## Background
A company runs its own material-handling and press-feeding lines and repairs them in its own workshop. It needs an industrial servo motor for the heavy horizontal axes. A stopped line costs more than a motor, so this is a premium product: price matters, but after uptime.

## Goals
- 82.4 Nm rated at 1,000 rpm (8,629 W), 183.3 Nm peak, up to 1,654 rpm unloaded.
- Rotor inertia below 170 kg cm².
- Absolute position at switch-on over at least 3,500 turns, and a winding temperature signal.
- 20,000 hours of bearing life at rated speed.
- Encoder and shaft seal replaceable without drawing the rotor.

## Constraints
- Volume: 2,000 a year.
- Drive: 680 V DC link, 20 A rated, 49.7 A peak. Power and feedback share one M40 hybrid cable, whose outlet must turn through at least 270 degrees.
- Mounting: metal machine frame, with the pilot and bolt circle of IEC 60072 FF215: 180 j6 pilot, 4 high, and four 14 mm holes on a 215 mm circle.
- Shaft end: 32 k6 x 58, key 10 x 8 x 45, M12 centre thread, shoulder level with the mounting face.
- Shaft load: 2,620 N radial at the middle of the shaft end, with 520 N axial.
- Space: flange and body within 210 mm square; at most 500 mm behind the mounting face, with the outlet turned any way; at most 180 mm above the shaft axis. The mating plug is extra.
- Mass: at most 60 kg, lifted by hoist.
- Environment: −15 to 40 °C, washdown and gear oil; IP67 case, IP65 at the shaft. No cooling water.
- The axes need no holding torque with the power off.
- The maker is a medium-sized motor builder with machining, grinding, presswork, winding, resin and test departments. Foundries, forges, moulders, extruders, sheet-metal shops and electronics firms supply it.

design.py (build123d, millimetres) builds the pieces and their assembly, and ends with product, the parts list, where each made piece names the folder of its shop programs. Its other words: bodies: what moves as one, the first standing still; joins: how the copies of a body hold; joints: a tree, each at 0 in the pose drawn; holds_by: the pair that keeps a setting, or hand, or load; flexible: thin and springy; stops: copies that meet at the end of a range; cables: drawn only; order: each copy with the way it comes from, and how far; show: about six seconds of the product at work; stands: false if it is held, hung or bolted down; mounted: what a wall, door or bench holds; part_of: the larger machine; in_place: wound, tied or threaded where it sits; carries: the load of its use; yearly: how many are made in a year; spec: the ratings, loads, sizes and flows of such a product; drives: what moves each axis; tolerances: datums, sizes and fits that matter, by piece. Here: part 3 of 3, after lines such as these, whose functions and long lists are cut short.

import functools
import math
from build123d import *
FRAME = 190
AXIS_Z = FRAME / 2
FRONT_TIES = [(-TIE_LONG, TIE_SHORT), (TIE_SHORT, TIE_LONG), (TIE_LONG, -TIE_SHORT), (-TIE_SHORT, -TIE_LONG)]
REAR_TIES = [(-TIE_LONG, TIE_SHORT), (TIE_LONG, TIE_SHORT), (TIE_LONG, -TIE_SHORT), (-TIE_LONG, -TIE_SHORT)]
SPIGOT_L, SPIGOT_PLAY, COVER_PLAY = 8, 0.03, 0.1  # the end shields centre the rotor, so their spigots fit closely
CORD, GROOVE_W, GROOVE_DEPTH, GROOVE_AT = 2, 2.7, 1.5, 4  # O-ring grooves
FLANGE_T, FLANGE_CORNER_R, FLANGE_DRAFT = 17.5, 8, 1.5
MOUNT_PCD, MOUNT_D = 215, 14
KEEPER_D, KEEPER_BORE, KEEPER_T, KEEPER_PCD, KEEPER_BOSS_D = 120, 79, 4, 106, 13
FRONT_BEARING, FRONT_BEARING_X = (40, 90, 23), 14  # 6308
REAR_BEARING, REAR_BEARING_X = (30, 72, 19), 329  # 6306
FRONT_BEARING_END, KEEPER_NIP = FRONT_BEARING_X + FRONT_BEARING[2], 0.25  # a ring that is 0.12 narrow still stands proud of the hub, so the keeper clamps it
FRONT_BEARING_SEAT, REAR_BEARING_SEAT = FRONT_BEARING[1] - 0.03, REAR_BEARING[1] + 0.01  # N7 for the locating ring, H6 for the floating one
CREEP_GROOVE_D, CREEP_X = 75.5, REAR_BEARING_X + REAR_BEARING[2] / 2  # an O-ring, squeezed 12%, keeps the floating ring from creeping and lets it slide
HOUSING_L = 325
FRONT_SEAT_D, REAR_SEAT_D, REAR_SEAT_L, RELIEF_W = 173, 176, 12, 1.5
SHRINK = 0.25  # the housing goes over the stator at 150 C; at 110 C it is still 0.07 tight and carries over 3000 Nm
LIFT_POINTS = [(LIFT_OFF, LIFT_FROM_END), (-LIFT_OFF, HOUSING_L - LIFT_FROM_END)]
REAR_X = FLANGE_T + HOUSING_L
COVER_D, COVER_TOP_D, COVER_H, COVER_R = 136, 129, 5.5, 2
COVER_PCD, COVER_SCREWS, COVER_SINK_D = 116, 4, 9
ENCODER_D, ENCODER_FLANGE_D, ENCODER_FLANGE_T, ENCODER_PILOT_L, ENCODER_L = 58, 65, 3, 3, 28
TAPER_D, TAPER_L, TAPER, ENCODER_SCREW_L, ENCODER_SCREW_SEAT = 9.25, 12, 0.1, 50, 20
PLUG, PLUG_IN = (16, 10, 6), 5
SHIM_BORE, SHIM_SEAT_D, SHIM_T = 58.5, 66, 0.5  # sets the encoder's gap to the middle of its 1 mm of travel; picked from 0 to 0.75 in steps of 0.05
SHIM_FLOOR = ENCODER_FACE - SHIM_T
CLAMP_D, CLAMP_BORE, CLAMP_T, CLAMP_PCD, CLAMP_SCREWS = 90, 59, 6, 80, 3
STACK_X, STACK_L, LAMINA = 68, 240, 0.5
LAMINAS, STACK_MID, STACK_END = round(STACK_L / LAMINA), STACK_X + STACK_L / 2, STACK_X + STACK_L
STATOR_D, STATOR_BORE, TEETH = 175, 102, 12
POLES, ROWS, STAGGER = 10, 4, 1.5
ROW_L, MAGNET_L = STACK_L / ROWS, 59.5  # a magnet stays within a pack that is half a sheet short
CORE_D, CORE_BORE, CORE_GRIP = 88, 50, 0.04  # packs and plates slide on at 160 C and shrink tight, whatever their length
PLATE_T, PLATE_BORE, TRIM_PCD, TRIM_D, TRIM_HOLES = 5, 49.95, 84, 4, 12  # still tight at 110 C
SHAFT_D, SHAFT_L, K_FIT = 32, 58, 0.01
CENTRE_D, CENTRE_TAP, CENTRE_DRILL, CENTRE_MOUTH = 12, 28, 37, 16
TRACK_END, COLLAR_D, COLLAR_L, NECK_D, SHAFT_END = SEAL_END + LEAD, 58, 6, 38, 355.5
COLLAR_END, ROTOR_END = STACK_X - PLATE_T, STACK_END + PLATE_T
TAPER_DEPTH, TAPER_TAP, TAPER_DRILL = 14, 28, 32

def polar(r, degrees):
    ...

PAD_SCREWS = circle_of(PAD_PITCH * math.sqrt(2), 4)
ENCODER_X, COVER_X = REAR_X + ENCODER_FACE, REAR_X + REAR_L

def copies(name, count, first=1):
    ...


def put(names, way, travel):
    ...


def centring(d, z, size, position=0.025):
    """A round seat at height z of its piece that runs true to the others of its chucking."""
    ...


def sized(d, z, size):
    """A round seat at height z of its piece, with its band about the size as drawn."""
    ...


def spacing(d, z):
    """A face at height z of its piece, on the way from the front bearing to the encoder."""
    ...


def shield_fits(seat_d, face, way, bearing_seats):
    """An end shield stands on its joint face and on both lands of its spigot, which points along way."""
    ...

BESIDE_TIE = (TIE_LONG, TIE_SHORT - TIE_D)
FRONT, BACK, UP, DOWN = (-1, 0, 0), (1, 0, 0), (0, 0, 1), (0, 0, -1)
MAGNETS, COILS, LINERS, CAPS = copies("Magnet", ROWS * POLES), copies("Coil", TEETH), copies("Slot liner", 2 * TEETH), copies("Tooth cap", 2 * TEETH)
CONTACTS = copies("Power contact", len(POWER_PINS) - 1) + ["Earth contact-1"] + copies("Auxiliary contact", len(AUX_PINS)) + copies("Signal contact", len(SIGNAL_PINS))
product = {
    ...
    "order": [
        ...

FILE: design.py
        {"group": "rotor", "steps": [
            {"put": ["Shaft-1"]}, put("Balancing plate-1", BACK, SHAFT_END - COLLAR_END + 2),
            *[put(f"@rotor pack {row + 1}", BACK, SHAFT_END - STACK_X - row * ROW_L + 2) for row in range(ROWS)], put("Balancing plate-2", BACK, SHAFT_END - STACK_END + 2),
            *[put(name, (0, *polar(1, k // POLES * STAGGER + 360 * k / POLES)), 20) for k, name in enumerate(MAGNETS)],
            {"put": ["Rotor band-1"], "in_place": "wound"},
            put(["Rear bearing inner ring-1", "Rear bearing outer ring-1"], BACK, 40), put("Rear circlip-1", BACK, 15),
            put("@front shield", FRONT, 110), put("Front circlip-1", FRONT, 80)]},
        {"group": "cover", "steps": [{"put": ["Rear cover-1"]}, put("Cover O-ring-1", FRONT, 15)]},
        {"group": "lid", "steps": [{"put": ["Connector lid-1"]}, put("Lid O-ring-1", DOWN, 10)]},
        {"group": "insert", "steps": [{"put": ["Connector insert-1"]}, put(CONTACTS, BACK, 35), put("Earth spring-1", BACK, 12), put("Contact seal-1", BACK, 10)]},
        {"group": "elbow", "steps": [
            {"put": ["Connector elbow-1"]}, put("Swivel O-ring-1", DOWN, 20), put("Swivel spring-1", DOWN, 15), put("Swivel ring-1", DOWN, 15), put("Coupling O-ring-1", FRONT, 25), put("@insert", FRONT, 40)]},
        {"group": "rear shield", "steps": [
            {"put": ["Rear housing-1"]}, put("Lead grommet-1", UP, 15), put("Connector gasket-1", UP, 10), put("Connector flange-1", UP, 10), put(copies("Connector screw", len(PAD_SCREWS)), UP, 35),
            put("@elbow", UP, 25), put("@lid", UP, 20), put(copies("Lid screw", 2), UP, 20), put("Earth lug-1", FRONT, 40), put("Earth washer-1", FRONT, 40), put("Earth screw-1", FRONT, 40),
            put("Rear O-ring-1", FRONT, 20), put("Wave spring-1", FRONT, 35), put("Bearing O-ring-1", FRONT, 15)]},
        {"put": ["Housing-1"]}, put("@stator", BACK, HOUSING_L),
        {"put": ["Front potting-1", "Rear potting-1"], "in_place": "poured"}, put("Temperature sensor-1", BACK, 40),
        put("Dowel-1", FRONT, 15), put("Dowel-2", BACK, 15),
        put("@rotor", FRONT, SHAFT_END), put(copies("Front screw", len(FRONT_TIES)), FRONT, 40),
        put("Phase plug-1", BACK, 20), put("Sensor plug-1", BACK, 15), put("@rear shield", BACK, 40), put(copies("Rear screw", len(REAR_TIES)), BACK, 100),
        put("Encoder shim-1", BACK, 60),
        put(["Encoder body-1", "Encoder rotor-1"], BACK, 80), put("Encoder screw-1", BACK, 90), put("Encoder clamp-1", BACK, 60), put(copies("Clamp screw", CLAMP_SCREWS), BACK, 70),
        {"put": ["Encoder plug-1"], "path": [[0, 0, PLUG_IN + 2], [50, 0, 0]]},
        put("@cover", BACK, 20), put(copies("Cover screw", COVER_SCREWS), BACK, 20),
        put("Shaft seal-1", FRONT, 75), put("Key-1", (0, 1, 0), 15), put(copies("Thread plug", len(LIFT_POINTS)), UP, 15),
    ],
    "show": [
        {"move": {"swivel": 150}, "seconds": 1.2},
        {"move": {"shaft": 450}, "seconds": 1.2},
        {"move": {"shaft": 180}, "seconds": 0.8},
        {"move": {"shaft": 1440}, "seconds": 2, "steady": True},
        {"move": {"swivel": 0}, "seconds": 1.2},
    ],
    # What centres the rotor, grips the shaft and spaces the encoder; all but the housing's H7 seats are drawn in the middle of their bands, which puts shaft end and journals within k6
    "tolerances": {
        "Front flange": shield_fits(FRONT_SEAT_D, FLANGE_T, 1, [centring(FRONT_BEARING_SEAT, FRONT_BEARING_X + FRONT_BEARING[2] / 2, "JS7"), spacing((KEEPER_BORE + FRONT_BEARING[1]) / 2, FRONT_BEARING_X)]),
        "Rear housing": shield_fits(REAR_SEAT_D, 0, -1, [*(centring(REAR_BEARING_SEAT, CREEP_X - REAR_X + s * GROOVE_W, "JS6") for s in (-1, 1)), spacing((ENCODER_D + SHIM_SEAT_D) / 2, SHIM_FLOOR)]),
        "Housing": {"datums": [[*BESIDE_TIE, 0], [(STATOR_D - SHRINK) / 2, 0, HOUSING_L / 2]],
                    "features": [*(centring(d, z, size, 0.04) for d, z, size in ((FRONT_SEAT_D, SPIGOT_L, "H7"), (STATOR_D - SHRINK, HOUSING_L / 2, "JS7"), (REAR_SEAT_D, HOUSING_L - SPIGOT_L, "H7"))),
                                 spacing((REAR_SEAT_D + FRAME) / 2, HOUSING_L)]},
        "Shaft": {"datums": [[0, FRONT_BEARING[0] / 2 + 2, FRONT_BEARING_END], [0, (FRONT_BEARING[0] + K_FIT) / 2, FRONT_BEARING_X + FRONT_BEARING[2] / 2]],
                  "features": [sized(SHAFT_D + K_FIT, -SHAFT_L / 2, "js6"), sized(CORE_BORE + CORE_GRIP, STACK_MID, "js5"),
                               *(sized(bore + K_FIT, x + width / 2, "js5") for (bore, _, width), x in ((FRONT_BEARING, FRONT_BEARING_X), (REAR_BEARING, REAR_BEARING_X))),
                               {"at": [0, 0, SHAFT_END - TAPER_DEPTH / 2], "size": "JS7"}, spacing(2 * TAPER_D, SHAFT_END)]},
        "Balancing plate": {"features": [sized(PLATE_BORE, PLATE_T / 2, "JS7")]},
    },
    "stands": False,
    "mounted": ["Front flange-1"],
    "part_of": "machine axis",
    "carries": [{"on": ["Shaft-1"], "newtons": 2620}],
    # The volts are those of the drive's DC link and the watts the rated output; the case is IP67, the shaft IP65
    "spec": {
        "grams": 53000, "size": [SHAFT_L + COVER_X + COVER_H, FRAME, 258], "volts": 680, "watts": 8629, "ip": 65,
        "mates": [["Front flange-1", f"PCD {MOUNT_PCD}"], ["Shaft-1", f"M{CENTRE_D}"]],
        "loads": [{"on": "Shaft-1", "newtons": 2620, "way": list(DOWN), "at": [-SHAFT_L / 2, 0, AXIS_Z]},
                  {"on": "Shaft-1", "newtons": 520, "way": list(BACK), "at": [-SHAFT_L, 0, AXIS_Z]},
                  {"joint": "shaft", "newton_metres": 183.3}],
    },
}
